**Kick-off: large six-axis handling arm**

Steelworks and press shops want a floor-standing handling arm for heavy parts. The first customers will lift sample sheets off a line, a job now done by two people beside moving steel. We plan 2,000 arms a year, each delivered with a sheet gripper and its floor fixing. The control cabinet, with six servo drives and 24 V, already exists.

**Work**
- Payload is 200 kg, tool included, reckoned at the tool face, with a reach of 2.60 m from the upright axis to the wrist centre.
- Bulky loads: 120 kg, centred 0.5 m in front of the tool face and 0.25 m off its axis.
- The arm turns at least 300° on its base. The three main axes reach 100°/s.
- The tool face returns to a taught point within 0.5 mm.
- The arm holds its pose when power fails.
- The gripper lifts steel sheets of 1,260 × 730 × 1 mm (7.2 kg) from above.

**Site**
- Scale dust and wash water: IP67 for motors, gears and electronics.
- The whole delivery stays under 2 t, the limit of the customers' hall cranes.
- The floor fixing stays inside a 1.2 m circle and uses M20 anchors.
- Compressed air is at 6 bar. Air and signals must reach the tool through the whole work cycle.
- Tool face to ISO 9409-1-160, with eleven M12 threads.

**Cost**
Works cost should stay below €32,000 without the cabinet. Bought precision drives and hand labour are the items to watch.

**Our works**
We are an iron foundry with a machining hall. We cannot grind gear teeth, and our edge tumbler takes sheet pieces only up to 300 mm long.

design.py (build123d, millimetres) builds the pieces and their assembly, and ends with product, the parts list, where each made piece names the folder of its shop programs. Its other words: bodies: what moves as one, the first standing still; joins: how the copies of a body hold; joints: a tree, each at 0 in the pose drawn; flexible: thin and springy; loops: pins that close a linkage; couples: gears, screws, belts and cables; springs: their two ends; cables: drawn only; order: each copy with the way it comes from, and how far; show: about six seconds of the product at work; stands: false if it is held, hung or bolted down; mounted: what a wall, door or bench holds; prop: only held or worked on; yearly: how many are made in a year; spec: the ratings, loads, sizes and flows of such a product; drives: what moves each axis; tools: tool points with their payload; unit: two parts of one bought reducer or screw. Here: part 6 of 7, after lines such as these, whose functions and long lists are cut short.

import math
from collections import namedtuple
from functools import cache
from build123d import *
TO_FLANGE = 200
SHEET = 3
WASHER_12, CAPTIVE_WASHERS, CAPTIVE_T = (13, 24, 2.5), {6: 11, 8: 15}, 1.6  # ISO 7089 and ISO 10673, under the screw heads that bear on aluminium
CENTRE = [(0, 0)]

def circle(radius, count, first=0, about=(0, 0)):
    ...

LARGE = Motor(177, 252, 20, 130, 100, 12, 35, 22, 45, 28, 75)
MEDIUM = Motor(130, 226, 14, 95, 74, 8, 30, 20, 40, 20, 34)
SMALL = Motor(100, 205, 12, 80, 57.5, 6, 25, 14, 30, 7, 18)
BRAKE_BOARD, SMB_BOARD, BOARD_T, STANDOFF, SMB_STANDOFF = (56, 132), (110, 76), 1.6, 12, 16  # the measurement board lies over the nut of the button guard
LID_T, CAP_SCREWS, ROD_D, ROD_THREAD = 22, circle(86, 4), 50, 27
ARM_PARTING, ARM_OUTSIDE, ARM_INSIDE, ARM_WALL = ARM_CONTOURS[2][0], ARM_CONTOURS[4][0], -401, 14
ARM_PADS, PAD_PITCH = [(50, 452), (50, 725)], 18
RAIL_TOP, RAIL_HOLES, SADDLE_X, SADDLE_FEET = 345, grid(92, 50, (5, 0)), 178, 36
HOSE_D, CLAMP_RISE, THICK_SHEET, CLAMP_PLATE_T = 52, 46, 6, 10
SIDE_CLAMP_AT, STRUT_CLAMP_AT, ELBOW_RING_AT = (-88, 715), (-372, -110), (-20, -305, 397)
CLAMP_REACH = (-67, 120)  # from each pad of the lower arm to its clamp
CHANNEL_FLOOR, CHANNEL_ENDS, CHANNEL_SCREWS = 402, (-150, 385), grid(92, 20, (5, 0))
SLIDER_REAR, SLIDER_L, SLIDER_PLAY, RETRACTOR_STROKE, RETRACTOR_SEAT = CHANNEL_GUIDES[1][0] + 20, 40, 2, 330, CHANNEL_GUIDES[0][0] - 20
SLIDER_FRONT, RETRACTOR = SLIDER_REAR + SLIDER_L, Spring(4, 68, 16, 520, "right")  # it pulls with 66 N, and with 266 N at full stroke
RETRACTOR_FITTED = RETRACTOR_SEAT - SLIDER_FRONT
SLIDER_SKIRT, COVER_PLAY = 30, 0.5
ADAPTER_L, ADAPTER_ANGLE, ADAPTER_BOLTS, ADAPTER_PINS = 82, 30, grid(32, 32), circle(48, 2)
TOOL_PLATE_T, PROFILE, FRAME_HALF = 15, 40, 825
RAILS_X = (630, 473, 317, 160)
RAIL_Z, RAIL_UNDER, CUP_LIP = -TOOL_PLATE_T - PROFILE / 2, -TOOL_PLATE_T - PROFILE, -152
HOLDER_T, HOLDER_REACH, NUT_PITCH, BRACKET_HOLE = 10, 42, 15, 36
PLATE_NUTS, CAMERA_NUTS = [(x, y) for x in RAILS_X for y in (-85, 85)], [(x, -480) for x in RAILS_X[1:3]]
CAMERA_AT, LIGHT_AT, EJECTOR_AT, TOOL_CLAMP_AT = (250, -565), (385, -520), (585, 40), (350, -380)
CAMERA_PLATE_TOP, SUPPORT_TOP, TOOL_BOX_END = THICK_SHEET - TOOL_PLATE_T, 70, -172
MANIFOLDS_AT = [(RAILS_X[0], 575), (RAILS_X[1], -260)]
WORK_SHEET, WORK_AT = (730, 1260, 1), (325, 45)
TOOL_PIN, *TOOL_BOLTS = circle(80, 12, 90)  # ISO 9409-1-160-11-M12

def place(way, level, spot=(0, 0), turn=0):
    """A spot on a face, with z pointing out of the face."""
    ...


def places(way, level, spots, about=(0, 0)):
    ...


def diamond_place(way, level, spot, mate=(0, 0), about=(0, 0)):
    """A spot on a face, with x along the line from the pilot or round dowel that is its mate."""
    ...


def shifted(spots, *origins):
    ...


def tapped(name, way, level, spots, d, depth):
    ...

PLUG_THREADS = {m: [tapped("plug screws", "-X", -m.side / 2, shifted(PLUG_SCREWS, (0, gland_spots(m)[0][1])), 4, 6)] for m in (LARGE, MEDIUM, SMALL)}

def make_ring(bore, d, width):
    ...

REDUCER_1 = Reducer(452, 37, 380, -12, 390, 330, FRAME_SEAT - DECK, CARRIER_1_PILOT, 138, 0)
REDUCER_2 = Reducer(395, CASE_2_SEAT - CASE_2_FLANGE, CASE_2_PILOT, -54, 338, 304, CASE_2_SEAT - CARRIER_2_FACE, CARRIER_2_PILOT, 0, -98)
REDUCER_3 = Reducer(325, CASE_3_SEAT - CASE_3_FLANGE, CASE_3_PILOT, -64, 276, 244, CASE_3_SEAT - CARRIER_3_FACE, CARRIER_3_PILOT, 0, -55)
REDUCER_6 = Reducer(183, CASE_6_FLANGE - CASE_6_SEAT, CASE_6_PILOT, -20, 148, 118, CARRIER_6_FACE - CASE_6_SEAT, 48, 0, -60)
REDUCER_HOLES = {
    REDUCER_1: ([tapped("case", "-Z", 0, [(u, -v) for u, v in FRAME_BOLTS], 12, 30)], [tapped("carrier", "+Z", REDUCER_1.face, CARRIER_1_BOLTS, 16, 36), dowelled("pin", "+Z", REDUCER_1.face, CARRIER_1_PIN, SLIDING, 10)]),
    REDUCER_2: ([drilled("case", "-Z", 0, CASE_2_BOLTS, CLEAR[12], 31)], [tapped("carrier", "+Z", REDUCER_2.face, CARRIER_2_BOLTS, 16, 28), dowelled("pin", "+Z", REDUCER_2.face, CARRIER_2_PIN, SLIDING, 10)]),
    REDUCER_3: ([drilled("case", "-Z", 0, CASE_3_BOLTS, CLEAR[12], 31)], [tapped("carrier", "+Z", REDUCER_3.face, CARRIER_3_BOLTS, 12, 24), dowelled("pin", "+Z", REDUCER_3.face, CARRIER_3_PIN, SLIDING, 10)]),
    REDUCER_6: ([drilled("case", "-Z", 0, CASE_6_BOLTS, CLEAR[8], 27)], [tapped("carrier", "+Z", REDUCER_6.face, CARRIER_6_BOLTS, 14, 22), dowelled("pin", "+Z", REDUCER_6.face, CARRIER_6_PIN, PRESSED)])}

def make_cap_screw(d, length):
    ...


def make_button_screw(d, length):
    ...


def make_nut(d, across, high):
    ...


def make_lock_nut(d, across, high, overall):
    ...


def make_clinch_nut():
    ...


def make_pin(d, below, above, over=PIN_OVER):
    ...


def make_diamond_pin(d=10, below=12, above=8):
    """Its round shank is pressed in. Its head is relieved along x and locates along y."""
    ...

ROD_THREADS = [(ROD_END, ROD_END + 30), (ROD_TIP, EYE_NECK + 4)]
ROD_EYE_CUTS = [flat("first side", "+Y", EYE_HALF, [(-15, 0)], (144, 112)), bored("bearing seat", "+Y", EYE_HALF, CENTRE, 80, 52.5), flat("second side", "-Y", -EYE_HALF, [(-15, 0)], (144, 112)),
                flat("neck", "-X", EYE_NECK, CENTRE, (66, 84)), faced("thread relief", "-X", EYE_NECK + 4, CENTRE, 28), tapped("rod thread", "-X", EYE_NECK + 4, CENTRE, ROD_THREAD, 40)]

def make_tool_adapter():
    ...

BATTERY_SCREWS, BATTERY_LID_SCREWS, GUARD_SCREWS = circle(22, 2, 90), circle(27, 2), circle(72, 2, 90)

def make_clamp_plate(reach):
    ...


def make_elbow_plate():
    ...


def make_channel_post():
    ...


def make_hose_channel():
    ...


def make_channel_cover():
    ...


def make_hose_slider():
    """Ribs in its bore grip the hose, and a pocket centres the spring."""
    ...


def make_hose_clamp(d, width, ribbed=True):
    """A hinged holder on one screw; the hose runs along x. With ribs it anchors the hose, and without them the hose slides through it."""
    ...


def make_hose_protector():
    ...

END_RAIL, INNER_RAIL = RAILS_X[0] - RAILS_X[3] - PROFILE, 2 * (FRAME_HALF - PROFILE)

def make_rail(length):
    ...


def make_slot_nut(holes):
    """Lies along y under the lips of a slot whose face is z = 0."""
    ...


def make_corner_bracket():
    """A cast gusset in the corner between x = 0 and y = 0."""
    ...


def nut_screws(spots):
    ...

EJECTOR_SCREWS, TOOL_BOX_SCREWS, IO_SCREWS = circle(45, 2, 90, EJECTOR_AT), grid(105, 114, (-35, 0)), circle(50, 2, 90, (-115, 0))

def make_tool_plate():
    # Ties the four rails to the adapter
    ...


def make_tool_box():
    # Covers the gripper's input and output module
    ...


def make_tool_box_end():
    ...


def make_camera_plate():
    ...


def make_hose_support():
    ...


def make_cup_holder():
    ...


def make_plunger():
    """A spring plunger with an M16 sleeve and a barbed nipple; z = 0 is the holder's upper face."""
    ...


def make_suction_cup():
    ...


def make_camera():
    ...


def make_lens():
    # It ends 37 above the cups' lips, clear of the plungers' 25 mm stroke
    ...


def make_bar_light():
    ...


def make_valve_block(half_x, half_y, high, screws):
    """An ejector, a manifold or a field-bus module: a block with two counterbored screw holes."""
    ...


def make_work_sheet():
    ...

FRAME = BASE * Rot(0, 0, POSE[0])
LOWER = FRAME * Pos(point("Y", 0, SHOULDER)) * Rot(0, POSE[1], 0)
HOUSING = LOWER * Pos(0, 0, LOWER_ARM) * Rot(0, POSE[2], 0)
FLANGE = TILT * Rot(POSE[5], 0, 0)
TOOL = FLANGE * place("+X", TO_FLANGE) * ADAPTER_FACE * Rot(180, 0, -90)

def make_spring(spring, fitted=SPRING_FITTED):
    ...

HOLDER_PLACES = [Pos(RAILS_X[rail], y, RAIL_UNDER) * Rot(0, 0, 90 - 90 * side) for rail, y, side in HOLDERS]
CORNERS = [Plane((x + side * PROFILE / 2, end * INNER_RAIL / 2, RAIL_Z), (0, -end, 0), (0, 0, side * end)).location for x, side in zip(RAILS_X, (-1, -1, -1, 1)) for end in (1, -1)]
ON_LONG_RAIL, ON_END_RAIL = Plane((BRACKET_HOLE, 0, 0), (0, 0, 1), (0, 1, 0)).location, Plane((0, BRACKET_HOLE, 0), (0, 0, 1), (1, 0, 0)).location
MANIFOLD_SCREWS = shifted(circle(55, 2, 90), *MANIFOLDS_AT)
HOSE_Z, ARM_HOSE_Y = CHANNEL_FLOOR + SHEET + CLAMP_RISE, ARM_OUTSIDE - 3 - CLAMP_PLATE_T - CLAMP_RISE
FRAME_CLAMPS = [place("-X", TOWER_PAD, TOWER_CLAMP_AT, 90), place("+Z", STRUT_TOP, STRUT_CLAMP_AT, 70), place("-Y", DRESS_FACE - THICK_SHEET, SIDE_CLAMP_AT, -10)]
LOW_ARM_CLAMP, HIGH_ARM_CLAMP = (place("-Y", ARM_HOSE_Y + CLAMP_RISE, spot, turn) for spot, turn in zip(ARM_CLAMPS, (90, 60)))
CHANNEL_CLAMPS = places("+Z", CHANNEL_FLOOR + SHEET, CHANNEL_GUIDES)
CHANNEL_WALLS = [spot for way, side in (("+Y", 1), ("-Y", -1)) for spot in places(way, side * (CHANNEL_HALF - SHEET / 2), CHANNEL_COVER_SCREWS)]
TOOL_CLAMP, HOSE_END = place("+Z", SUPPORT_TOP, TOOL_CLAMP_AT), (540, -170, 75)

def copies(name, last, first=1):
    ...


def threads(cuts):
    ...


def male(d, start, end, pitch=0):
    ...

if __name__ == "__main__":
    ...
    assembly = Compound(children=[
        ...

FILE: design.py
        FRAME * FRAME_CLAMPS[2] * place("-Z", -THICK_SHEET) * make_lock_nut(10, 16, 8.4, 11.4),  # Holder nut-2
        LOWER * place("-Y", ARM_OUTSIDE - 3, ARM_PADS[0]) * make_clamp_plate(CLAMP_REACH[0]),  # Lower clamp plate-1
        LOWER * place("-Y", ARM_OUTSIDE - 3, ARM_PADS[1]) * make_clamp_plate(CLAMP_REACH[1]),  # Upper clamp plate-1
        *[LOWER * spot * make_cap_screw(8, 20) for spot in places("-Y", ARM_OUTSIDE - 3 - CLAMP_PLATE_T, shifted(circle(PAD_PITCH, 2), *ARM_PADS))],  # Clamp plate screw
        LOWER * LOW_ARM_CLAMP * make_hose_clamp(84, 40),  # Hose holder-4
        LOWER * LOW_ARM_CLAMP * Pos(0, 0, 6) * make_cap_screw(10, 16),  # Short holder screw-2
        LOWER * HIGH_ARM_CLAMP * make_hose_clamp(104, 70),  # Ball joint holder-1
        LOWER * HIGH_ARM_CLAMP * Pos(0, 0, 6) * make_cap_screw(10, 16),  # Short holder screw-3
        HOUSING * Pos(0, 0, RAIL_TOP) * make_elbow_plate(),  # Elbow plate-1
        HOUSING * Pos(RAIL_HOLES[0][0], 0, 0) * make_channel_post(),  # Channel post-1
        *[HOUSING * spot * make_clinch_nut() for spot in places("-Z", CHANNEL_FLOOR - SHEET, CHANNEL_SCREWS[::3])],  # Clinch nut
        HOUSING * Pos(RAIL_HOLES[1][0], 0, 0) * make_channel_post(),  # Channel post-2
        *[HOUSING * spot * make_clinch_nut() for spot in places("-Z", CHANNEL_FLOOR - SHEET, CHANNEL_SCREWS[1:3])],  # Clinch nut
        *[HOUSING * spot * make_cap_screw(10, 25) for spot in places("+Z", RAIL_TOP + THICK_SHEET + SHEET, RAIL_HOLES)],  # Rail screw
        HOUSING * make_hose_channel(),  # Hose channel-1
        *[HOUSING * spot * Rot(180, 0, 0) * make_clinch_nut() for spot in CHANNEL_WALLS],  # Clinch nut
        *[HOUSING * spot * make_hose_clamp(84, 40, ribbed=False) for spot in CHANNEL_CLAMPS],  # Hose guide
        *[HOUSING * spot * Pos(0, 0, 6) * make_cap_screw(10, 25) for spot in CHANNEL_CLAMPS],  # Holder screw
        *[HOUSING * spot * place("-Z", -SHEET) * make_lock_nut(10, 16, 8.4, 11.4) for spot in CHANNEL_CLAMPS],  # Holder nut
        *[HOUSING * spot * make_button_screw(6, 12) for spot in places("+Z", CHANNEL_FLOOR + SHEET, CHANNEL_SCREWS)],  # Box screw
        HOUSING * Pos(SLIDER_REAR, 0, HOSE_Z) * make_hose_slider(),  # Hose slider-1
        HOUSING * place("+X", SLIDER_FRONT, (0, HOSE_Z)) * make_spring(RETRACTOR, RETRACTOR_FITTED),  # Retractor spring-1
        HOUSING * make_channel_cover(),  # Channel cover-1
        *[HOUSING * spot * Pos(0, 0, 2 * SHEET + COVER_PLAY) * make_button_screw(6, 12) for spot in CHANNEL_WALLS],  # Box screw
        HOUSING * Pos(*ELBOW_RING_AT) * Rot(0, 90, 0) * make_hose_protector(),  # Hose protector-1
        FLANGE * place("+X", TO_FLANGE) * make_tool_adapter(),  # Tool adapter-1
        FLANGE * place("+X", TO_FLANGE, TOOL_PIN) * make_pin(12, 12, 12, -0.01),  # Tool dowel-1
        TOOL * place("-Z", 0, ADAPTER_PINS[1]) * make_pin(10, 12, 8),  # Dowel pin-5
        TOOL * diamond_place("-Z", 0, *ADAPTER_PINS) * make_diamond_pin(),  # Diamond pin-10
        *[FLANGE * spot * make_ring(*WASHER_12) for spot in places("+X", TO_FLANGE + 16, TOOL_BOLTS)],  # Adapter washer
        *[FLANGE * spot * make_cap_screw(12, 35) for spot in places("+X", TO_FLANGE + 16 + WASHER_12[2], TOOL_BOLTS)],  # Adapter screw
        TOOL * Pos(0, 0, -TOOL_PLATE_T) * make_tool_plate(),  # Tool plate-1
        *[TOOL * spot * make_rail(2 * FRAME_HALF) for spot in places("+Y", 0, [(x, RAIL_Z) for x in RAILS_X[::3]])],  # Long rail
        *[TOOL * spot * make_rail(INNER_RAIL) for spot in places("+Y", 0, [(x, RAIL_Z) for x in RAILS_X[1:3]])],  # Inner rail
        *[TOOL * spot * make_slot_nut(2) for spot in places("+Z", -TOOL_PLATE_T, PLATE_NUTS + CAMERA_NUTS) + [holder * Rot(180, 0, 0) for holder in HOLDER_PLACES]],  # Double slot nut
        *[TOOL * spot * make_slot_nut(1) for spot in [corner * ON_LONG_RAIL for corner in CORNERS] + places("+Z", -TOOL_PLATE_T, MANIFOLD_SCREWS)],  # Slot nut
        *[TOOL * spot * make_cap_screw(6, 25) for spot in places("+Z", 0, nut_screws(PLATE_NUTS))],  # Tool plate screw
        TOOL * place("+X", (RAILS_X[0] + RAILS_X[3]) / 2, ((FRAME_HALF - PROFILE / 2), RAIL_Z)) * make_rail(END_RAIL),  # End rail-1
        *[TOOL * spot * make_slot_nut(1) for spot in [corner * ON_END_RAIL for corner in CORNERS[0::2]]],  # Slot nut
        TOOL * place("+X", (RAILS_X[0] + RAILS_X[3]) / 2, (-(FRAME_HALF - PROFILE / 2), RAIL_Z)) * make_rail(END_RAIL),  # End rail-2
        *[TOOL * spot * make_slot_nut(1) for spot in [corner * ON_END_RAIL for corner in CORNERS[1::2]]],  # Slot nut
        *[TOOL * spot * make_corner_bracket() for spot in CORNERS],  # Corner bracket
        *[TOOL * spot * make_cap_screw(6, 16) for spot in [corner * ON_LONG_RAIL * Pos(0, 0, 6) for corner in CORNERS[:6]]],  # Frame screw
        *[TOOL * spot * make_cap_screw(6, 16) for spot in [corner * ON_LONG_RAIL * Pos(0, 0, 6) for corner in CORNERS[6:]]],  # Frame screw
        *[TOOL * spot * make_cap_screw(6, 16) for spot in [corner * ON_END_RAIL * Pos(0, 0, 6) for corner in CORNERS[0::2]]],  # Frame screw
        *[TOOL * spot * make_cap_screw(6, 16) for spot in [corner * ON_END_RAIL * Pos(0, 0, 6) for corner in CORNERS[1::2]]],  # Frame screw
        *[TOOL * spot * make_cup_holder() for spot in [holder * Pos(0, 0, -HOLDER_T) for holder in HOLDER_PLACES]],  # Cup holder
        *[TOOL * spot * make_cap_screw(6, 20) for spot in [holder * spot for holder in HOLDER_PLACES for spot in places("-Z", -HOLDER_T, nut_screws(CENTRE))]],  # Cup holder screw
        *[TOOL * spot * make_plunger() for spot in [holder * Pos(HOLDER_REACH, 0, 0) for holder in HOLDER_PLACES]],  # Spring plunger
        *[TOOL * spot * make_nut(16, 24, 8) for spot in [holder * place("-Z", -HOLDER_T, (HOLDER_REACH, 0)) for holder in HOLDER_PLACES]],  # Plunger nut
        *[TOOL * spot * make_suction_cup() for spot in [holder * Pos(HOLDER_REACH, 0, CUP_LIP - RAIL_UNDER) for holder in HOLDER_PLACES[1:]]],  # Suction cup
        TOOL * Pos(0, 0, -TOOL_PLATE_T) * make_camera_plate(),  # Camera plate-1
        *[TOOL * spot * make_cap_screw(6, 16) for spot in places("+Z", CAMERA_PLATE_TOP, nut_screws(CAMERA_NUTS))],  # Frame screw
        TOOL * Pos(*CAMERA_AT, -TOOL_PLATE_T) * make_camera(),  # Camera-1
        TOOL * Pos(*CAMERA_AT, -TOOL_PLATE_T) * make_lens(),  # Lens-1
        TOOL * Pos(*LIGHT_AT, -TOOL_PLATE_T) * make_bar_light(),  # Bar light-1
        *[TOOL * spot * make_cap_screw(6, 16) for spot in places("+Z", CAMERA_PLATE_TOP, nut_screws([CAMERA_AT, LIGHT_AT]))],  # Frame screw
        TOOL * Pos(*TOOL_CLAMP_AT) * make_hose_support(),  # Hose support-1
        TOOL * TOOL_CLAMP * make_hose_clamp(84, 40),  # Hose holder-5
        TOOL * TOOL_CLAMP * Pos(0, 0, 6) * make_cap_screw(10, 25),  # Holder screw-5
        TOOL * TOOL_CLAMP * place("-Z", -SHEET) * make_lock_nut(10, 16, 8.4, 11.4),  # Holder nut-5
        *[TOOL * spot * make_cap_screw(6, 10) for spot in places("+Z", CAMERA_PLATE_TOP + SHEET, circle(68, 2), TOOL_CLAMP_AT)],  # Short screw
        *[TOOL * spot * make_valve_block(15, 65, 28, 55) for spot in places("+Z", -TOOL_PLATE_T, MANIFOLDS_AT)],  # Vacuum manifold
        *[TOOL * spot * make_cap_screw(6, 16) for spot in places("+Z", 6 - TOOL_PLATE_T, MANIFOLD_SCREWS)],  # Frame screw
        TOOL * Pos(*EJECTOR_AT) * make_valve_block(22, 56, 48, 45),  # Ejector-1
        *[TOOL * spot * make_cap_screw(6, 16) for spot in places("+Z", 6, EJECTOR_SCREWS)],  # Frame screw
        TOOL * place("-Z", -TOOL_PLATE_T, (-115, 0)) * make_valve_block(30, 62, 32, 50),  # Signal module-1
        *[TOOL * spot * make_cap_screw(6, 16) for spot in places("-Z", -TOOL_PLATE_T - 6, IO_SCREWS)],  # Frame screw
        *[TOOL * spot * make_ring(*WASHER_12) for spot in places("-Z", -TOOL_PLATE_T, ADAPTER_BOLTS)],  # Adapter washer
        *[TOOL * spot * make_cap_screw(12, 40) for spot in places("-Z", -TOOL_PLATE_T - WASHER_12[2], ADAPTER_BOLTS)],  # Gripper screw
        TOOL * make_tool_box(),  # Tool box-1
        TOOL * place("+X", TOOL_BOX_END - SHEET) * make_tool_box_end(),  # Tool box end-1
        *[TOOL * spot * make_cap_screw(6, 12) for spot in places("-Z", -TOOL_PLATE_T - SHEET, TOOL_BOX_SCREWS)],  # Clamp screw
        TOOL * Pos(*WORK_AT, CUP_LIP - WORK_SHEET[2]) * make_work_sheet(),  # Steel sheet-1
    ])

product = {
    "name": "Six-axis handling robot, 200 kg at 2.60 m, with suction gripper",
    "yearly": 2000,
    "pieces": {
        "Floor plate": {"folder": "floor_plate", "material": "mild steel S235", "finish": "#5d463e paint"},
        "Guide pin": {"bought": "dowel pin ISO 8734 20 m6 x 40", "finish": "steel", "grams": 98},
        "Diamond guide pin": {"bought": "diamond locating pin, hardened, shank 20 m6 x 20, head 20 g6 x 20", "finish": "steel", "grams": 76},
        "Base": {"folder": "base", "material": "ductile iron", "finish": "#dedad6 paint"},
        "Diamond pin": {"bought": "diamond locating pin, hardened, shank 10 m6 x 12, head 10 g6 x 8", "finish": "steel", "grams": 10},
        "Dowel pin": {"bought": "dowel pin ISO 8734 10 m6 x 20", "finish": "steel", "grams": 12},
        "Reducer 1 case": {"bought": "hollow cycloidal reducer 452, 4900 Nm", "finish": "#dedad6 paint", "grams": 36800, "threads": threads(REDUCER_HOLES[REDUCER_1][0])},
        "Reducer 1 carrier": {"bought": "hollow cycloidal reducer 452, 4900 Nm", "finish": "steel", "grams": 55200, "threads": threads(REDUCER_HOLES[REDUCER_1][1])},
        "Reducer 1 centre gear": {"bought": "hollow cycloidal reducer 452, 4900 Nm", "finish": "steel", "grams": 12000},
        "Reducer 1 O-ring": {"bought": "ORING 375x3", "finish": "black rubber", "material": "rubber NBR"},
        "Deck O-ring": {"bought": "ORING 234x3", "finish": "black rubber", "material": "rubber NBR"},
        # Socket screws from M8 up that bear on iron or steel are class 12.9, tightened to torque. On aluminium they have washers: the gear covers' M8, class 8.8 at 22 N m,
        # press it with 140 MPa, and the gripper's M12, class 10.9 at 110 N m, with 175. The smaller ones, and the rod in its eye, go in with thread locker
        "Carrier 1 screw": {"bought": "ISO4762 M16x60", "finish": "zinc steel"},
        "Protection tube": {"folder": "protection_tube", "material": "steel C45", "finish": "steel"},
        "Tube O-ring": {"bought": "ORING 104x3.53", "finish": "black rubber", "material": "rubber NBR"},
        "Tube screw": {"bought": "ISO4762 M6x16", "finish": "zinc steel"},
        "Drain nipple": {"bought": "hose nipple M20x1.5 with sealing ring, for 10 mm hose", "finish": "brass", "grams": 60, "threads": [male(20, 0, -14)]},
        "Drain valve": {"bought": "capped oil drain valve M20x1.5, for 10 mm hose", "finish": "brass", "grams": 110, "threads": [male(20, 3, -14)]},
        "Tunnel grommet": {"bought": "split multi-cable grommet 144 x 130", "finish": "black rubber", "material": "rubber EPDM", "grams": 650},
        "Zero plate": {"folder": "zero_plate", "material": "mild steel S235", "finish": "zinc steel"},
        "Zero plate screw": {"bought": "ISO7380 M5x12", "finish": "zinc steel"},
        "Calibration pin": {"bought": "hexagon rest pin M8, 17 across, 35 high", "finish": "zinc steel", "grams": 73, "threads": [male(8, 0, -12)]},
        "Foot washer": {"bought": "washer ISO 7089 24", "finish": "blackened steel", "grams": 32},
        "Foot bolt": {"bought": "hexagon bolt ISO 4017 M24 x 80 class 8.8", "finish": "blackened steel", "grams": 370, "threads": [male(24, 0, -80)]},
        "Box gasket": {"folder": "box_gasket", "material": "rubber NBR", "finish": "black rubber"},
        "Box floor": {"folder": "box_floor", "material": "mild steel S235", "finish": "#dedad6 paint"},
        "Box side": {"folder": "box_side", "material": "mild steel S235", "finish": "#dedad6 paint"},
        "Clinch nut": {"bought": "CLINCH M6", "finish": "zinc steel"},
        "Box screw": {"bought": "ISO7380 M6x12", "finish": "zinc steel"},
        "Box panel": {"folder": "box_panel", "material": "mild steel S235", "finish": "#dedad6 paint"},
        "Blind nut": {"bought": "closed-end self-clinching nut M5", "finish": "zinc steel", "grams": 4, "threads": threads([tapped("nut", "-Z", -1.4, CENTRE, 5, 9.9)])},
        "Window gasket": {"folder": "window_gasket", "material": "rubber NBR", "finish": "black rubber"},
        "Blanking plate": {"folder": "blanking_plate", "material": "mild steel S235", "finish": "#dedad6 paint"},
        "Service plate": {"folder": "service_plate", "material": "mild steel S235", "finish": "#dedad6 paint"},
        "Air inlet": {"bought": "bulkhead air fitting M25x1.5, 12.5 bore, 16 bar", "finish": "brass", "grams": 110, "threads": [male(25, 0, -16, 1.5)]},
        "Signal socket": {"bought": "keyed round signal connector, 12 poles, M25x1.5, potted on its cable, IP67", "finish": "zinc steel", "grams": 60, "threads": [male(25, 0, -16, 1.5)]},
        "Socket nut": {"bought": "lock nut M25x1.5", "finish": "brass", "grams": 12, "threads": [{"male": False, "d": 25, "pitch": 1.5, "from": [0, 0, 0], "to": [0, 0, 5]}]},
        "Power socket": {"bought": "keyed motor power connector, 32 poles, 600 V 35 A, potted on its cables, IP67", "finish": "aluminium", "grams": 340},
        "Plate screw": {"bought": "ISO7380 M5x12", "finish": "zinc steel"},
        "Earth screw": {"bought": "ISO4762 M6x20", "finish": "zinc steel"},
        "Bonding screw": {"bought": "ISO4762 M6x10", "finish": "zinc steel"},
        "Earth lug": {"bought": "ring terminal DIN 46234 6-6", "finish": "copper", "grams": 3},
        "Earth nut": {"bought": "ISO7040 M6", "finish": "zinc steel"},
        "Signal plug": {"bought": "keyed round signal connector, 12 poles, M25x1.5, potted on its cable, IP67", "finish": "zinc steel", "grams": 90},
        "Power plug": {"bought": "keyed motor power connector, 32 poles, 600 V 35 A, potted on its cables, IP67", "finish": "dark grey paint", "grams": 420},
        "Box lid gasket": {"folder": "box_lid_gasket", "material": "rubber NBR", "finish": "black rubber"},
        "Box lid": {"folder": "box_lid", "material": "mild steel S235", "finish": "#dedad6 paint"},
        "Centre gear bearing inner ring": {"bought": "ball bearing 61828-2RS 140 x 175 x 18, greased and sealed on both faces", "finish": "steel", "grams": 468},
        "Centre gear bearing outer ring": {"bought": "ball bearing 61828-2RS 140 x 175 x 18, greased and sealed on both faces", "finish": "steel", "grams": 382},
        "Frame": {"folder": "frame", "material": "ductile iron", "finish": "#dedad6 paint"},
        "Stop pin": {"folder": "stop_pin", "material": "alloy steel 42CrMo4", "finish": "#dedad6 paint"},
        "Stop pin screw": {"bought": "ISO4762 M8x40", "finish": "zinc steel"},
        "Case 1 screw": {"bought": "ISO4762 M12x110", "finish": "zinc steel"},
        "Tube seal": {"bought": "radial shaft seal DIN 3760 110 x 130 x 12", "finish": "black rubber", "material": "rubber NBR", "grams": 70},
        "Protection ring": {"folder": "protection_ring", "material": "acetal (POM)", "finish": "black plastic"},
        "Gripping O-ring": {"bought": "ORING 94.5x2", "finish": "black rubber", "material": "rubber NBR"},
        "Large motor stator": {"bought": "AC servo motor 177 frame 28 Nm 4500 rpm with hollow pinion shaft, shaft seal, 24 V brake, resolver and PTC", "finish": "#dedad6 paint", "grams": 14880, "threads": threads(PLUG_THREADS[LARGE])},
        "Large motor rotor": {"bought": "AC servo motor 177 frame 28 Nm 4500 rpm with hollow pinion shaft, shaft seal, 24 V brake, resolver and PTC", "finish": "steel", "grams": 5280},
        "Large motor bearing": {"bought": "AC servo motor 177 frame 28 Nm 4500 rpm with hollow pinion shaft, shaft seal, 24 V brake, resolver and PTC", "finish": "steel", "grams": 105},
        "Large motor brake": {"bought": "AC servo motor 177 frame 28 Nm 4500 rpm with hollow pinion shaft, shaft seal, 24 V brake, resolver and PTC", "finish": "blackened steel", "grams": 2640},
        "Large motor resolver": {"bought": "AC servo motor 177 frame 28 Nm 4500 rpm with hollow pinion shaft, shaft seal, 24 V brake, resolver and PTC", "finish": "copper", "grams": 240},
        "Large motor lid": {"bought": "AC servo motor 177 frame 28 Nm 4500 rpm with hollow pinion shaft, shaft seal, 24 V brake, resolver and PTC", "finish": "#dedad6 paint", "grams": 480},
        "Large motor plug": {"bought": "keyed power and resolver plug with seal and two glands, IP67, for the 177 frame servo motor", "finish": "zinc steel", "grams": 110},
        "Motor plug screw": {"bought": "ISO4762 M4x8", "finish": "zinc steel"},
        "Pinion 1": {"folder": "pinion_1", "material": "case-hardening steel 16MnCr5", "finish": "steel"},
        "Pinion bearing inner ring": {"bought": "ball bearing 6206 30 x 62 x 16", "finish": "steel", "grams": 110},
        "Pinion bearing outer ring": {"bought": "ball bearing 6206 30 x 62 x 16", "finish": "steel", "grams": 90},
        "Large motor cross pin": {"bought": "coiled spring pin ISO 8748 5 x 32", "finish": "steel", "grams": 4},
        "Large motor O-ring": {"bought": "ORING 133x3", "finish": "black rubber", "material": "rubber NBR"},
        "Large motor screw": {"bought": "ISO4762 M12x35", "finish": "zinc steel"},
        "Oil plug": {"bought": "oil plug DIN 908 M20x1.5 with sealing ring", "finish": "zinc steel", "grams": 45, "threads": [male(20, 0, -12.5)]},
        "Cable guide": {"folder": "cable_guide", "material": "mild steel S235", "finish": "black paint"},
        "Cable guide screw": {"bought": "ISO4762 M6x16", "finish": "zinc steel"},
        "Star clamp": {"folder": "star_clamp", "material": "structural steel S355", "finish": "zinc steel"},
        "Short screw": {"bought": "ISO4762 M6x10", "finish": "zinc steel"},
        "Star grommet": {"bought": "split cable grommet for a 48 mm hole", "finish": "black rubber", "material": "rubber EPDM", "grams": 14},
        "Entry grommet": {"bought": "split multi-cable grommet for a 70 mm hole", "finish": "black rubber", "material": "rubber EPDM", "grams": 85},
        "Reducer 2 case": {"bought": "cycloidal reducer 395, 7000 Nm, ratio 242.73", "finish": "#dedad6 paint", "grams": 40000},

        "Reducer 2 carrier": {"bought": "cycloidal reducer 395, 7000 Nm, ratio 242.73", "finish": "steel", "grams": 60000, "threads": threads(REDUCER_HOLES[REDUCER_2][1])},
        "Reducer 2 O-ring": {"bought": "ORING 335x3", "finish": "black rubber", "material": "rubber NBR"},
        "Case 2 screw": {"bought": "ISO4762 M12x50", "finish": "zinc steel"},
        "Lower arm": {"folder": "lower_arm", "material": "ductile iron", "finish": "#dedad6 paint"},
        "Damper": {"folder": "damper", "material": "rubber NBR", "finish": "black rubber"},
        "Damper sleeve": {"bought": "flanged compression limiter M8 x 10", "finish": "zinc steel", "grams": 4},
        "Damper screw": {"bought": "ISO4762 M8x20", "finish": "zinc steel"},
        "Bumper": {"folder": "bumper", "material": "rubber NBR", "finish": "black rubber"},
        "Bumper sleeve": {"bought": "flanged compression limiter M8 x 4", "finish": "zinc steel", "grams": 2},
        "Bumper screw": {"bought": "ISO7380 M8x16", "finish": "zinc steel"},
        "Harness clip": {"bought": "rubber-lined cable clamp 34 on an M8 post", "finish": "zinc steel", "grams": 70, "threads": threads([tapped("post", "-Z", 0, CENTRE, 8, 16)])},
        "Harness clip screw": {"bought": "ISO7380 M8x30", "finish": "zinc steel"},
        "Carrier 2 screw": {"bought": "ISO4762 M16x55", "finish": "zinc steel"},
        "Reducer 2 input gear": {"bought": "cycloidal reducer 395, 7000 Nm, ratio 242.73", "finish": "steel", "grams": 360},
        "Board cover gasket": {"folder": "board_cover_gasket", "material": "rubber NBR", "finish": "black rubber"},
        "Board cover": {"folder": "board_cover", "material": "mild steel S235", "finish": "#dedad6 paint"},
        "Standoff": {"bought": "blind self-clinching standoff M3 x 12", "finish": "zinc steel", "grams": 1, "threads": threads([tapped("end", "+Z", STANDOFF, CENTRE, 3, 6)])},
        "Long standoff": {"bought": "blind self-clinching standoff M3 x 16", "finish": "zinc steel", "grams": 1.5, "threads": threads([tapped("end", "+Z", SMB_STANDOFF, CENTRE, 3, 6)])},
        "Spare gland": {"bought": "cable gland M12x1.5 with sealing ring and blanking pin, IP68", "finish": "zinc steel", "grams": 14, "threads": [male(12, 0, -7, 1.5)]},
        "Gland nut": {"bought": "lock nut M12x1.5", "finish": "brass", "grams": 2, "threads": [{"male": False, "d": 12, "pitch": 1.5, "from": [0, 0, 0], "to": [0, 0, 3]}]},
        "Brake release board": {"folder": "brake_release_board", "material": "FR4", "finish": "green plastic"},
        "Push button": {"bought": "push-button switch 24 V 50 mA with cap, for circuit boards", "finish": "black plastic", "grams": 2},
        "Measurement board": {"folder": "measurement_board", "material": "FR4", "finish": "green plastic"},
        "Board screw": {"bought": "ISO4762 M3x6", "finish": "zinc steel"},
        "Button membrane": {"folder": "button_membrane", "material": "rubber NBR", "finish": "black rubber"},
        "Button guard": {"folder": "button_guard", "material": "mild steel S235", "finish": "#dedad6 paint"},
        "Battery lid": {"folder": "battery_lid", "material": "mild steel S235", "finish": "#dedad6 paint"},
        "Battery gasket": {"folder": "battery_gasket", "material": "rubber NBR", "finish": "black rubber"},
        "Battery pack": {"bought": "primary backup battery pack 7.2 V with fuse, protection, keyed plug and M5 inserts", "finish": "black plastic", "grams": 90, "threads": threads([tapped("lid", "+Z", 0, BATTERY_SCREWS, 5, 10)])},
        "Cradle": {"folder": "cradle", "material": "ductile iron", "finish": "#dedad6 paint"},
        "Cradle screw": {"bought": "ISO4762 M16x50", "finish": "zinc steel"},
        "Balancer housing": {"folder": "balancer_housing", "material": "ductile iron", "finish": "#dedad6 paint"},
        "Rod guide": {"folder": "rod_guide", "material": "ductile iron", "finish": "#dedad6 paint"},
        "Guide screw": {"bought": "ISO4762 M8x25", "finish": "zinc steel"},
        "Guide bush": {"bought": "wrapped PTFE-lined plain bush 50 x 55 x 50", "finish": "bronze", "grams": 160},
        "Rod wiper": {"bought": "metal-cased rod wiper 50 x 60 x 5/8", "finish": "black rubber", "material": "rubber NBR", "grams": 14},
        "Outer spring": {"folder": "outer_spring", "material": "spring steel", "finish": "black paint"},
        "Second spring": {"folder": "second_spring", "material": "spring steel", "finish": "black paint"},
        "Third spring": {"folder": "third_spring", "material": "spring steel", "finish": "black paint"},
        "Inner spring": {"folder": "inner_spring", "material": "spring steel", "finish": "black paint"},
        "Piston rod": {"folder": "piston_rod", "material": "alloy steel 42CrMo4", "finish": "chrome", "threads": [male(ROD_THREAD, *ends) for ends in ROD_THREADS]},
        "Piston": {"folder": "piston", "material": "ductile iron", "finish": "steel"},
        "Spring guide": {"folder": "spring_guide", "material": "acetal (POM)", "finish": "black plastic"},
        "Spring guide screw": {"bought": "ISO4762 M6x60", "finish": "zinc steel"},
        "Piston nut": {"bought": "self-locking nut M27x2 class 10", "finish": "zinc steel", "grams": 165, "threads": threads([tapped("nut", "-Z", 0, CENTRE, ROD_THREAD, 24)])},
        "Rod eye": {"folder": "rod_eye", "material": "ductile iron", "finish": "#dedad6 paint", "threads": threads(ROD_EYE_CUTS)},
        "Eye bearing inner ring": {"bought": "spherical roller bearing 22208 40 x 80 x 23", "finish": "steel", "grams": 292},
        "Eye bearing outer ring": {"bought": "spherical roller bearing 22208 40 x 80 x 23", "finish": "steel", "grams": 238},
        "Seal holder": {"folder": "seal_holder", "material": "steel C45", "finish": "steel"},
        "Eye spacer": {"folder": "eye_spacer", "material": "steel C45", "finish": "steel"},
        "Eye seal": {"bought": "radial shaft seal DIN 3760 50 x 68 x 8", "finish": "black rubber", "material": "rubber NBR", "grams": 24},
        "Balancer lid": {"folder": "balancer_lid", "material": "ductile iron", "finish": "#dedad6 paint"},
        "Balancer lid screw": {"bought": "ISO4762 M12x40", "finish": "zinc steel"},
        "Balancer cap": {"folder": "balancer_cap", "material": "mild steel S235", "finish": "#dedad6 paint"},
        "Bracket screw": {"bought": "ISO4762 M8x16", "finish": "zinc steel"},
        "Breather": {"bought": "vented cover plug for a 70 mm hole", "finish": "#dedad6 plastic", "material": "LDPE", "grams": 60},
        "Eye shaft": {"folder": "eye_shaft", "material": "alloy steel 42CrMo4", "finish": "steel"},
        "Eye cover": {"folder": "eye_cover", "material": "mild steel S235", "finish": "#dedad6 paint"},
        "Pad screw": {"bought": "ISO4762 M10x20", "finish": "zinc steel"},
        "Eye cover screw": {"bought": "ISO7380 M6x16", "finish": "zinc steel"},
        "Pivot seal": {"bought": "radial shaft seal DIN 3760 55 x 70 x 8", "finish": "black rubber", "material": "rubber NBR", "grams": 25},
        "Pivot pin": {"folder": "pivot_pin", "material": "alloy steel 42CrMo4", "finish": "steel"},
        "Pivot bearing inner ring": {"bought": "double-row ball bearing 4208-2RS 40 x 80 x 23", "finish": "steel", "grams": 275},
        "Pivot bearing outer ring": {"bought": "double-row ball bearing 4208-2RS 40 x 80 x 23", "finish": "steel", "grams": 225},
        "Pivot washer": {"bought": "washer ISO 7093 16", "finish": "zinc steel", "grams": 41},
        "Pivot screw": {"bought": "ISO4762 M16x80", "finish": "zinc steel"},
        "Circlip": {"bought": "circlip DIN 472 80 x 2.5", "finish": "blackened steel", "material": "spring steel", "grams": 22, "flexible": True},
        "Pivot cap": {"bought": "sealing cap VK 80 x 10", "finish": "#dedad6 paint", "material": "rubber NBR", "grams": 45},
        "Arm housing": {"folder": "arm_housing", "material": "ductile iron", "finish": "#dedad6 paint"},
        "Eccentric sleeve": {"folder": "eccentric_sleeve", "material": "steel C45", "finish": "steel"},
        "Arm tube": {"folder": "arm_tube", "material": "ductile iron", "finish": "#dedad6 paint"},
        "Nose seal": {"bought": "radial shaft seal DIN 3760 180 x 210 x 15", "finish": "#dedad6 paint", "material": "rubber NBR", "grams": 143},
        "Front tube bearing inner ring": {"bought": "tapered roller bearing 32930 150 x 210 x 38", "finish": "steel", "grams": 2145},
        "Front tube bearing outer ring": {"bought": "tapered roller bearing 32930 150 x 210 x 38", "finish": "steel", "grams": 1755},
        "Rear tube bearing inner ring": {"bought": "tapered roller bearing 32926 130 x 180 x 32", "finish": "steel", "grams": 1320},
        "Rear tube bearing outer ring": {"bought": "tapered roller bearing 32926 130 x 180 x 32", "finish": "steel", "grams": 1080},
        "Gear shaft bearing inner ring": {"bought": "tapered roller bearing 32005 25 x 47 x 15", "finish": "steel", "grams": 61},
        "Gear shaft bearing outer ring": {"bought": "tapered roller bearing 32005 25 x 47 x 15", "finish": "steel", "grams": 50},
        "Tube shim": {"bought": "shim ring DIN 988 130 x 160 x 1", "finish": "steel", "grams": 53},
        "Axis 4 gear O-ring": {"bought": "ORING 88x3", "finish": "black rubber", "material": "rubber NBR"},
        "Axis 4 gear": {"folder": "axis_4_gear", "material": "case-hardening steel 16MnCr5", "finish": "steel"},
        "Axis 4 gear screw": {"bought": "ISO4762 M8x40", "finish": "zinc steel"},
        "Axis 4 intermediate shaft": {"folder": "axis_4_intermediate_shaft", "material": "case-hardening steel 16MnCr5", "finish": "steel"},
        "Key": {"bought": "parallel key DIN 6885 A 8 x 7 x 14", "finish": "steel", "grams": 5},
        "Axis 4 intermediate wheel": {"folder": "axis_4_intermediate_wheel", "material": "case-hardening steel 16MnCr5", "finish": "steel"},
        "Gear shaft shim": {"bought": "shim ring DIN 988 37 x 47 x 1", "finish": "steel", "grams": 5},
        "Gear case gasket": {"folder": "gear_case_gasket", "material": "card", "finish": "#3a3835 plastic"},
        "Gear case cover": {"folder": "gear_case_cover", "material": "aluminium A356", "finish": "#dedad6 paint"},
        "Pinion needle bearing": {"bought": "drawn cup needle bearing HK1512 15 x 21 x 12", "finish": "steel", "grams": 11},
        "Gear case screw": {"bought": "socket screw with captive washer ISO 10644 M8 x 40 class 8.8", "finish": "zinc steel", "grams": 22, "threads": [male(8, 0, CAPTIVE_T - 40)]},
        "Rear seal": {"bought": "radial shaft seal DIN 3760 95 x 115 x 8", "finish": "black rubber", "material": "rubber NBR", "grams": 41},
        "Cable ring": {"folder": "cable_ring", "material": "PA6", "finish": "#dedad6 plastic"},
        "Ring washer": {"bought": "washer ISO 7093 6", "finish": "zinc steel", "grams": 3},
        "Clamp screw": {"bought": "ISO4762 M6x12", "finish": "zinc steel"},
        "Reducer 3 case": {"bought": "cycloidal reducer 325, 4900 Nm, ratio 201", "finish": "#dedad6 paint", "grams": 22400},
        "Reducer 3 carrier": {"bought": "cycloidal reducer 325, 4900 Nm, ratio 201", "finish": "steel", "grams": 33600, "threads": threads(REDUCER_HOLES[REDUCER_3][1])},
        "Reducer 3 O-ring": {"bought": "ORING 269x3", "finish": "black rubber", "material": "rubber NBR"},
        "Case 3 screw": {"bought": "ISO4762 M12x50", "finish": "zinc steel"},
        "Reducer 3 input gear": {"bought": "cycloidal reducer 325, 4900 Nm, ratio 201", "finish": "steel", "grams": 200},
        "Medium motor stator": {"bought": "AC servo motor 130 frame 20 Nm 2000 rpm with hollow pinion shaft, shaft seal, 24 V brake, resolver and PTC", "finish": "#dedad6 paint", "grams": 8060, "threads": threads(PLUG_THREADS[MEDIUM])},
        "Medium motor rotor": {"bought": "AC servo motor 130 frame 20 Nm 2000 rpm with hollow pinion shaft, shaft seal, 24 V brake, resolver and PTC", "finish": "steel", "grams": 2860},
        "Medium motor bearing": {"bought": "AC servo motor 130 frame 20 Nm 2000 rpm with hollow pinion shaft, shaft seal, 24 V brake, resolver and PTC", "finish": "steel", "grams": 90},
        "Medium motor brake": {"bought": "AC servo motor 130 frame 20 Nm 2000 rpm with hollow pinion shaft, shaft seal, 24 V brake, resolver and PTC", "finish": "blackened steel", "grams": 1430},
        "Medium motor resolver": {"bought": "AC servo motor 130 frame 20 Nm 2000 rpm with hollow pinion shaft, shaft seal, 24 V brake, resolver and PTC", "finish": "copper", "grams": 130},
        "Medium motor lid": {"bought": "AC servo motor 130 frame 20 Nm 2000 rpm with hollow pinion shaft, shaft seal, 24 V brake, resolver and PTC", "finish": "#dedad6 paint", "grams": 260},
        "Medium motor plug": {"bought": "keyed power and resolver plug with seal and two glands, IP67, for the 130 frame servo motor", "finish": "zinc steel", "grams": 95},
        "Pinion 4": {"folder": "pinion_4", "material": "case-hardening steel 16MnCr5", "finish": "steel"},
        "Medium motor cross pin": {"bought": "coiled spring pin ISO 8748 5 x 28", "finish": "steel", "grams": 4},
        "Medium motor O-ring": {"bought": "ORING 98x3", "finish": "black rubber", "material": "rubber NBR"},
        "Medium motor screw": {"bought": "ISO4762 M8x25", "finish": "zinc steel"},
        "Carrier 3 screw": {"bought": "ISO4762 M12x45", "finish": "zinc steel"},
        "Wrist housing": {"folder": "wrist_housing", "material": "ductile iron", "finish": "#dedad6 paint"},
        "Tilt seal": {"bought": "radial shaft seal DIN 3760 110 x 130 x 8", "finish": "black rubber", "material": "rubber NBR", "grams": 47},
        "Tilt spacer": {"folder": "tilt_spacer", "material": "steel C45", "finish": "steel"},
        "Spacer O-ring": {"bought": "ORING 100x2", "finish": "black rubber", "material": "rubber NBR"},
        "Presser flange": {"folder": "presser_flange", "material": "steel C45", "finish": "steel"},
        "Presser screw": {"bought": "ISO4762 M5x12", "finish": "zinc steel"},
        "Tilt bearing inner ring": {"bought": "crossed roller bearing 10016 UU 100 x 140 x 16, greased and sealed on both faces", "finish": "steel", "grams": 457},
        "Tilt bearing outer ring": {"bought": "crossed roller bearing 10016 UU 100 x 140 x 16, greased and sealed on both faces", "finish": "steel", "grams": 374},
        "Tilt housing": {"folder": "tilt_housing", "material": "ductile iron", "finish": "#dedad6 paint"},
        "Reducer 6 case": {"bought": "cycloidal reducer 183, 600 Nm, ratio 81", "finish": "dark grey paint", "grams": 3600},
        "Reducer 6 carrier": {"bought": "cycloidal reducer 183, 600 Nm, ratio 81", "finish": "steel", "grams": 5400, "threads": threads(REDUCER_HOLES[REDUCER_6][1])},
        "Reducer 6 O-ring": {"bought": "ORING 143x3", "finish": "black rubber", "material": "rubber NBR"},
        "Case 6 screw": {"bought": "ISO4762 M8x40", "finish": "zinc steel"},
        "Small motor stator": {"bought": "AC servo motor 100 frame 7 Nm 3000 rpm with hollow pinion shaft, shaft seal, 24 V brake, resolver and PTC", "finish": "#dedad6 paint", "grams": 4340, "threads": threads(PLUG_THREADS[SMALL])},
        "Small motor rotor": {"bought": "AC servo motor 100 frame 7 Nm 3000 rpm with hollow pinion shaft, shaft seal, 24 V brake, resolver and PTC", "finish": "steel", "grams": 1540},
        "Small motor bearing": {"bought": "AC servo motor 100 frame 7 Nm 3000 rpm with hollow pinion shaft, shaft seal, 24 V brake, resolver and PTC", "finish": "steel", "grams": 60},
        "Small motor brake": {"bought": "AC servo motor 100 frame 7 Nm 3000 rpm with hollow pinion shaft, shaft seal, 24 V brake, resolver and PTC", "finish": "blackened steel", "grams": 770},
        "Small motor resolver": {"bought": "AC servo motor 100 frame 7 Nm 3000 rpm with hollow pinion shaft, shaft seal, 24 V brake, resolver and PTC", "finish": "copper", "grams": 70},
        "Small motor lid": {"bought": "AC servo motor 100 frame 7 Nm 3000 rpm with hollow pinion shaft, shaft seal, 24 V brake, resolver and PTC", "finish": "#dedad6 paint", "grams": 140},
        "Small motor plug": {"bought": "angled keyed power and resolver plug with seal and two glands, IP67, for the 100 frame servo motor", "finish": "zinc steel", "grams": 85},
        "Reducer 6 input gear": {"bought": "cycloidal reducer 183, 600 Nm, ratio 81", "finish": "steel", "grams": 165},
        "Small motor cross pin": {"bought": "coiled spring pin ISO 8748 5 x 22", "finish": "steel", "grams": 4},
        "Small motor O-ring": {"bought": "ORING 83x3", "finish": "black rubber", "material": "rubber NBR"},
        "Small motor screw": {"bought": "ISO4762 M6x20", "finish": "zinc steel"},
        "Tilt shim": {"bought": "shim ring DIN 988 100 x 120 x 1", "finish": "steel", "grams": 27},
        "Cable trunnion": {"folder": "cable_trunnion", "material": "steel C45", "finish": "steel"},
        "Trunnion grommet": {"bought": "split multi-cable grommet for a 54 mm hole", "finish": "black rubber", "material": "rubber EPDM", "grams": 42},
        "Neck grommet": {"bought": "split multi-cable grommet for a 128 mm hole", "finish": "black rubber", "material": "rubber EPDM", "grams": 240},
        "Trunnion screw": {"bought": "ISO4762 M10x45", "finish": "zinc steel"},
        "Axis 5 gear": {"folder": "axis_5_gear", "material": "case-hardening steel 16MnCr5", "finish": "steel"},
        "Axis 5 gear screw": {"bought": "ISO4762 M10x55", "finish": "zinc steel"},
        "Axis 5 gear cap": {"bought": "sealing cap VK 110 x 12", "finish": "black rubber", "material": "rubber NBR", "grams": 90},
        "Axis 5 first shaft": {"folder": "axis_5_first_shaft", "material": "case-hardening steel 16MnCr5", "finish": "steel"},
        "Axis 5 first wheel": {"folder": "axis_5_first_wheel", "material": "case-hardening steel 16MnCr5", "finish": "steel"},
        "Axis 5 second shaft": {"folder": "axis_5_second_shaft", "material": "case-hardening steel 16MnCr5", "finish": "steel"},
        "Wide key": {"bought": "parallel key DIN 6885 A 12 x 8 x 16", "finish": "steel", "grams": 10},
        "Axis 5 second wheel": {"folder": "axis_5_second_wheel", "material": "case-hardening steel 16MnCr5", "finish": "steel"},
        "Pinion 5": {"folder": "pinion_5", "material": "case-hardening steel 16MnCr5", "finish": "steel"},
        "Wrist gear gasket": {"folder": "wrist_gear_gasket", "material": "card", "finish": "#3a3835 plastic"},
        "Wrist gear cover": {"folder": "wrist_gear_cover", "material": "aluminium A356", "finish": "#dedad6 paint"},
        "Gear cover screw": {"bought": "socket screw with captive washer ISO 10644 M8 x 30 class 8.8", "finish": "zinc steel", "grams": 18, "threads": [male(8, 0, CAPTIVE_T - 30)]},
        "Wrist screw": {"bought": "ISO4762 M12x40", "finish": "zinc steel"},
        "Wrist cable gasket": {"folder": "wrist_cable_gasket", "material": "rubber NBR", "finish": "black rubber"},
        "Wrist cable cover": {"folder": "wrist_cable_cover", "material": "aluminium A356", "finish": "#dedad6 paint"},
        "Cable cover screw": {"bought": "socket screw with captive washer ISO 10644 M6 x 25 class 8.8", "finish": "zinc steel", "grams": 8, "threads": [male(6, 0, CAPTIVE_T - 25)]},
        "Hatch gasket": {"folder": "hatch_gasket", "material": "rubber NBR", "finish": "black rubber"},
        "Tube hatch": {"folder": "tube_hatch", "material": "mild steel S235", "finish": "#dedad6 paint"},
        "Tool flange": {"folder": "tool_flange", "material": "steel C45", "finish": "steel"},
        "Carrier 6 screw": {"bought": "ISO4762 M14x30", "finish": "zinc steel"},
        "Harness bracket": {"folder": "harness_bracket", "material": "mild steel S235", "finish": "#dedad6 paint"},
        "Arm harness liner": {"bought": "split cable grommet 43 x 43, 34 bore", "finish": "black rubber", "material": "rubber EPDM", "grams": 25},
        "Harness clamp": {"folder": "harness_clamp", "material": "mild steel S235", "finish": "zinc steel"},
        "Wrist harness liner": {"bought": "split cable grommet 43 x 43, 27 bore", "finish": "black rubber", "material": "rubber EPDM", "grams": 25},
        "Dress bracket": {"folder": "dress_bracket", "material": "structural steel S355", "finish": "black paint"},
        "Hose holder": {"bought": "system holder with ribbed clamping insert for conduit NW48, with steel foot bush", "finish": "black plastic", "material": "PA6", "grams": 130},
        "Hose guide": {"bought": "system holder with sliding insert for conduit NW48, with steel foot bush", "finish": "black plastic", "material": "PA6", "grams": 130},
        "Short holder screw": {"bought": "ISO4762 M10x16", "finish": "zinc steel"},
        "Holder screw": {"bought": "ISO4762 M10x25", "finish": "zinc steel"},
        "Holder nut": {"bought": "ISO7040 M10", "finish": "zinc steel"},
        "Lower clamp plate": {"folder": "lower_clamp_plate", "material": "mild steel S235", "finish": "black paint"},
        "Upper clamp plate": {"folder": "upper_clamp_plate", "material": "mild steel S235", "finish": "black paint"},
        "Clamp plate screw": {"bought": "ISO4762 M8x20", "finish": "zinc steel"},
        "Ball joint holder": {"bought": "ball joint holder for conduit NW48, with steel foot bush", "finish": "black plastic", "material": "PA6", "grams": 260},
        "Elbow plate": {"folder": "elbow_plate", "material": "mild steel S235", "finish": "black paint"},
        "Channel post": {"folder": "channel_post", "material": "mild steel S235", "finish": "black paint"},
        "Rail screw": {"bought": "ISO4762 M10x25", "finish": "zinc steel"},
        "Hose channel": {"folder": "hose_channel", "material": "mild steel S235", "finish": "black paint"},
        "Hose slider": {"bought": "split sliding clamp with spring seat for conduit NW48, 117 x 92 x 70", "finish": "black plastic", "material": "PA6", "grams": 590},
        "Retractor spring": {"folder": "retractor_spring", "material": "spring steel", "finish": "black paint"},
        "Channel cover": {"folder": "channel_cover", "material": "mild steel S235", "finish": "black paint"},
        "Hose protector": {"bought": "split wear ring for conduit NW48", "finish": "black plastic", "material": "PA6", "grams": 70},
        "Tool adapter": {"folder": "tool_adapter", "material": "aluminium 6061-T6", "finish": "aluminium"},
        "Tool dowel": {"bought": "dowel pin ISO 2338 12 h8 x 24", "finish": "steel", "grams": 21},
        "Adapter washer": {"bought": "ISO7089 M12", "finish": "zinc steel"},  # hardened, 300 HV
        "Adapter screw": {"bought": "ISO4762 M12x35", "finish": "zinc steel"},
        "Gripper screw": {"bought": "ISO4762 M12x40", "finish": "zinc steel"},
        "Tool plate": {"folder": "tool_plate", "material": "aluminium 6061-T6", "finish": "aluminium"},
        "Long rail": {"folder": "long_rail", "material": "aluminium 6063-T6", "finish": "aluminium"},
        "Inner rail": {"folder": "inner_rail", "material": "aluminium 6063-T6", "finish": "aluminium"},
        "Double slot nut": {"bought": "double slot nut, slot 8, 2 x M6", "finish": "zinc steel", "grams": 30, "threads": threads([tapped("nut", "+Z", -4.3, circle(NUT_PITCH, 2, 90), 6, 6.2)])},
        "Slot nut": {"bought": "slot nut, slot 8, M6", "finish": "zinc steel", "grams": 11, "threads": threads([tapped("nut", "+Z", -4.3, CENTRE, 6, 6.2)])},
        "Tool plate screw": {"bought": "ISO4762 M6x25", "finish": "zinc steel"},
        "End rail": {"folder": "end_rail", "material": "aluminium 6063-T6", "finish": "aluminium"},
        "Corner bracket": {"bought": "cast corner bracket 56 x 56 for profile 40", "finish": "aluminium", "grams": 85},
        "Frame screw": {"bought": "ISO4762 M6x16", "finish": "zinc steel"},
        "Cup holder": {"folder": "cup_holder", "material": "aluminium 6061-T6", "finish": "#9fd8b4 paint"},
        "Cup holder screw": {"bought": "ISO4762 M6x20", "finish": "blackened steel"},
        "Spring plunger": {"bought": "spring plunger M16, 25 mm stroke, with push-in fitting", "finish": "steel", "grams": 150, "threads": [male(16, 0, -26)]},
        "Plunger nut": {"bought": "ISO4035 M16", "finish": "blackened steel"},
        "Suction cup": {"bought": "flat suction cup 90, for a barbed 10 mm nipple", "finish": "#3a3835 rubber", "material": "rubber NBR", "grams": 60},
        "Camera plate": {"folder": "camera_plate", "material": "aluminium 6061-T6", "finish": "aluminium"},
        "Camera": {"bought": "smart camera 24 V 6 W with lens, IP67", "finish": "#f0502d paint", "grams": 620, "threads": threads([tapped("back", "+Z", 0, nut_screws(CENTRE), 6, 12)])},
        "Lens": {"bought": "smart camera 24 V 6 W with lens, IP67", "finish": "#3a4470 plastic", "grams": 240},
        "Bar light": {"bought": "LED bar light 24 V 10 W, IP67", "finish": "dark grey paint", "grams": 520, "threads": threads([tapped("back", "+Z", 0, nut_screws(CENTRE), 6, 12)])},
        "Hose support": {"folder": "hose_support", "material": "mild steel S235", "finish": "black paint"},
        "Vacuum manifold": {"bought": "vacuum manifold with six flow check valves and push-in ports", "finish": "#1668c8 paint", "grams": 240},
        "Ejector": {"bought": "compact vacuum ejector with 24 V valves and vacuum switch, IP67", "finish": "aluminium", "grams": 480},
        "Signal module": {"bought": "field-bus input and output module 24 V 4 A, IP67", "finish": "black plastic", "grams": 280},
        "Tool box": {"folder": "tool_box", "material": "mild steel S235", "finish": "#dedad6 paint"},
        "Tool box end": {"folder": "tool_box_end", "material": "mild steel S235", "finish": "#dedad6 paint"},
        # The work. Four cups lie on a sheet of this size and hold 1.4 kN at -0.6 bar against its 71 N; the flow check valves shut the seven open ones.
        "Steel sheet": {"bought": "steel sheet sample 1260 x 730 x 1", "finish": "#8a928d paint", "material": "galvanised steel DX51D", "grams": 7220, "prop": True},
    },
    "bodies": {
        "base": ["Floor plate-1", "Guide pin-1", "Diamond guide pin-1", "Base-1", "Diamond pin-1", "Reducer 1 carrier-1", "Deck O-ring-1", *copies("Carrier 1 screw", 12), "Protection tube-1",
            "Tube O-ring-1", *copies("Tube screw", 4), "Drain nipple-1", "Drain valve-1", "Tunnel grommet-1", *copies("Foot washer", 8), *copies("Foot bolt", 8),
            *copies("Box side", 2), *copies("Clinch nut", 7), *copies("Box screw", 16), "Box panel-1", *copies("Blind nut", 12), "Blanking plate-1", "Service plate-1",
            "Air inlet-1", *copies("Signal socket", 2), *copies("Socket nut", 3), "Power socket-1", *copies("Plate screw", 12), "Earth screw-1", *copies("Earth lug", 4), "Earth nut-1",
            "Bonding screw-1", "Box floor-1", "Box gasket-1", "Box lid gasket-1", *copies("Window gasket", 2), "Zero plate-1", *copies("Zero plate screw", 2), "Calibration pin-1",
            "Signal plug-1", "Power plug-1", "Box lid-1", "Protection ring-1", "Gripping O-ring-1"],
        "frame": ["Reducer 1 case-1", "Reducer 1 O-ring-1", "Centre gear bearing outer ring-1", "Frame-1", "Stop pin-1", "Stop pin screw-1", *copies("Case 1 screw", 16), "Tube seal-1",
            *copies("Large motor stator", 2), *copies("Large motor bearing", 4), *copies("Large motor brake", 2), *copies("Large motor resolver", 2),
            *copies("Large motor lid", 2), *copies("Large motor O-ring", 2), *copies("Large motor screw", 8), *copies("Oil plug", 6), "Calibration pin-2", "Cable guide-1",
            *copies("Cable guide screw", 2), "Star clamp-1", *copies("Short screw", 2), "Star grommet-1", "Entry grommet-1", "Reducer 2 case-1", "Reducer 2 O-ring-1",
            *copies("Case 2 screw", 32), "Board cover gasket-1", "Board cover-1", *copies("Standoff", 6), *copies("Long standoff", 4), "Spare gland-1", "Gland nut-1",
            *copies("Blind nut", 16, 13), "Brake release board-1",
            *copies("Push button", 6), "Measurement board-1", *copies("Board screw", 10), "Button membrane-1", "Button guard-1", "Battery lid-1", "Battery gasket-1",
            "Battery pack-1", *copies("Plate screw", 18, 13), *copies("Box screw", 23, 17), "Dowel pin-1", "Diamond pin-4", "Cradle-1", *copies("Cradle screw", 4),
            *copies("Pivot seal", 2), *copies("Pivot bearing outer ring", 2), *copies("Circlip", 2), *copies("Pivot cap", 2), "Dress bracket-1", *copies("Pad screw", 5, 2),
            "Pinion bearing outer ring-1", *copies("Large motor plug", 2), *copies("Motor plug screw", 4), *copies("Hose holder", 3), "Short holder screw-1", *copies("Holder screw", 2), *copies("Holder nut", 2)],
        "centre gear": ["Reducer 1 centre gear-1", "Centre gear bearing inner ring-1"],
        "rotor 1": ["Large motor rotor-1", "Pinion 1-1", "Pinion bearing inner ring-1", "Large motor cross pin-1"],
        "lower arm": ["Reducer 2 carrier-1", "Lower arm-1", *copies("Diamond pin", 3, 2), *copies("Damper", 4), *copies("Damper sleeve", 4), *copies("Damper screw", 4), "Bumper-1",
            "Bumper sleeve-1", "Bumper screw-1", "Harness clip-1", "Harness clip screw-1", *copies("Carrier 2 screw", 22), "Eye bearing inner ring-1", *copies("Eye spacer", 2),
            "Eye shaft-1", "Eye cover-1", "Pad screw-1", *copies("Eye cover screw", 2), "Reducer 3 carrier-1", *copies("Carrier 3 screw", 21), "Lower clamp plate-1",
            "Upper clamp plate-1", *copies("Clamp plate screw", 4), "Hose holder-4", *copies("Short holder screw", 3, 2), "Ball joint holder-1", "Hose protector-1",
            "Earth lug-5", "Bonding screw-2"],
        "rotor 2": ["Large motor rotor-2", "Reducer 2 input gear-1", "Large motor cross pin-2"],
        "balancer": ["Balancer housing-1", "Rod guide-1", *copies("Guide screw", 4), "Guide bush-1", "Rod wiper-1", "Outer spring-1", "Second spring-1", "Third spring-1", "Inner spring-1",
            "Balancer lid-1", *copies("Balancer lid screw", 12), "Balancer cap-1", *copies("Bracket screw", 4), "Breather-1", *copies("Pivot pin", 2),
            *copies("Pivot bearing inner ring", 2), *copies("Pivot washer", 2), *copies("Pivot screw", 2)],
        "balancer rod": ["Piston rod-1", "Piston-1", "Spring guide-1", *copies("Spring guide screw", 3), "Piston nut-1", "Rod eye-1", "Eye bearing outer ring-1", *copies("Seal holder", 2), *copies("Eye seal", 2)],
        "arm housing": ["Arm housing-1", *copies("Eccentric sleeve", 2), "Nose seal-1", "Front tube bearing outer ring-1", "Rear tube bearing outer ring-1", *copies("Gear shaft bearing outer ring", 2), "Gear shaft shim-1",
            "Dowel pin-3", "Diamond pin-6", "Gear case gasket-1", "Gear case cover-1", *copies("Gear case screw", 14), "Rear seal-1", "Cable ring-1", *copies("Ring washer", 3),
            *copies("Clamp screw", 9), *copies("Oil plug", 9, 7), "Reducer 3 case-1", "Reducer 3 O-ring-1", *copies("Case 3 screw", 24), "Large motor stator-3",
            *copies("Large motor bearing", 6, 5), "Large motor brake-3", "Large motor resolver-3", "Large motor lid-3", "Large motor O-ring-3",
            *copies("Large motor screw", 12, 9), "Medium motor stator-1", *copies("Medium motor bearing", 2), "Medium motor brake-1", "Medium motor resolver-1",
            "Medium motor lid-1", "Medium motor O-ring-1", *copies("Medium motor screw", 4), "Harness bracket-1", *copies("Clinch nut", 19, 8), *copies("Bracket screw", 8, 5),
            *copies("Arm harness liner", 2), *copies("Harness clamp", 3), "Wrist harness liner-1", "Elbow plate-1", *copies("Channel post", 2), *copies("Rail screw", 4),
            "Hose channel-1", *copies("Hose guide", 2), *copies("Holder screw", 4, 3), *copies("Holder nut", 4, 3), *copies("Box screw", 33, 24), "Retractor spring-1",
            "Channel cover-1", "Pinion needle bearing-1", "Large motor plug-3", "Medium motor plug-1", *copies("Motor plug screw", 8, 5)],
        "hose slider": ["Hose slider-1"],
        "arm tube": ["Arm tube-1", "Front tube bearing inner ring-1", "Diamond pin-5", "Dowel pin-2", "Dowel pin-4", "Diamond pin-8", "Rear tube bearing inner ring-1", "Tube shim-1",
            "Axis 4 gear O-ring-1", "Axis 4 gear-1", *copies("Axis 4 gear screw", 15), "Wrist housing-1", *copies("Tilt seal", 2), *copies("Tilt bearing outer ring", 2),
            *copies("Gear shaft bearing outer ring", 6, 3), *copies("Gear shaft shim", 3, 2), "Medium motor stator-2", *copies("Medium motor bearing", 4, 3),
            "Medium motor brake-2", "Medium motor resolver-2", "Medium motor lid-2", "Medium motor O-ring-2", *copies("Medium motor screw", 8, 5), "Wrist gear gasket-1",
            "Wrist gear cover-1", *copies("Gear cover screw", 24), *copies("Oil plug", 12, 11), *copies("Wrist screw", 12), "Wrist cable gasket-1", "Wrist cable cover-1",
            *copies("Cable cover screw", 8), *copies("Tube hatch", 2), *copies("Plate screw", 24, 19), *copies("Hatch gasket", 2), "Neck grommet-1", "Pinion needle bearing-2",
            "Medium motor plug-2", *copies("Motor plug screw", 12, 11), *copies("Eccentric sleeve", 6, 3), *copies("Presser flange", 2), *copies("Presser screw", 24)],
        "gear unit 4": [*copies("Gear shaft bearing inner ring", 2), "Axis 4 intermediate shaft-1", "Key-1", "Axis 4 intermediate wheel-1"],
        "rotor 3": ["Large motor rotor-3", "Reducer 3 input gear-1", "Large motor cross pin-3"],
        "rotor 4": ["Medium motor rotor-1", "Pinion 4-1", "Medium motor cross pin-1"],
        "tilt housing": [*copies("Tilt bearing inner ring", 2), "Tilt housing-1", "Oil plug-10", "Reducer 6 case-1", "Reducer 6 O-ring-1", *copies("Case 6 screw", 18), "Small motor stator-1",
            *copies("Small motor bearing", 2), "Small motor brake-1", "Small motor resolver-1", "Small motor lid-1", "Small motor O-ring-1", *copies("Small motor screw", 4),
            "Tilt shim-1", "Cable trunnion-1", *copies("Trunnion screw", 8), "Diamond pin-7", "Axis 5 gear-1", *copies("Axis 5 gear screw", 8), "Axis 5 gear cap-1",
            "Trunnion grommet-1", *copies("Tilt spacer", 2), *copies("Spacer O-ring", 2), "Small motor plug-1", *copies("Motor plug screw", 10, 9)],
        "tool": ["Reducer 6 carrier-1", *copies("Diamond pin", 10, 9), "Dowel pin-5", "Tool flange-1", *copies("Carrier 6 screw", 6), "Tool adapter-1", "Tool dowel-1", *copies("Adapter washer", 15),
            *copies("Adapter screw", 11), *copies("Gripper screw", 4), "Tool plate-1",
            *copies("Long rail", 2), *copies("Inner rail", 2), *copies("Double slot nut", 22), *copies("Slot nut", 20), *copies("Tool plate screw", 16), *copies("End rail", 2),
            *copies("Corner bracket", 8), *copies("Frame screw", 32), *copies("Cup holder", 12), *copies("Cup holder screw", 24), *copies("Spring plunger", 12),
            *copies("Plunger nut", 12), *copies("Suction cup", 11), "Camera plate-1", "Camera-1", "Lens-1", "Bar light-1", "Hose support-1", "Hose holder-5", "Holder screw-5",
            "Holder nut-5", *copies("Short screw", 4, 3), *copies("Vacuum manifold", 2), "Ejector-1", "Signal module-1", "Tool box-1", *copies("Clamp screw", 13, 10),
            "Tool box end-1", "Steel sheet-1"],
        "rotor 6": ["Small motor rotor-1", "Reducer 6 input gear-1", "Small motor cross pin-1"],
        "first gear unit 5": ["Gear shaft bearing inner ring-3", "Gear shaft bearing inner ring-5", "Axis 5 first shaft-1", "Key-2", "Axis 5 first wheel-1"],
        "second gear unit 5": ["Gear shaft bearing inner ring-4", "Gear shaft bearing inner ring-6", "Axis 5 second shaft-1", "Wide key-1", "Axis 5 second wheel-1"],
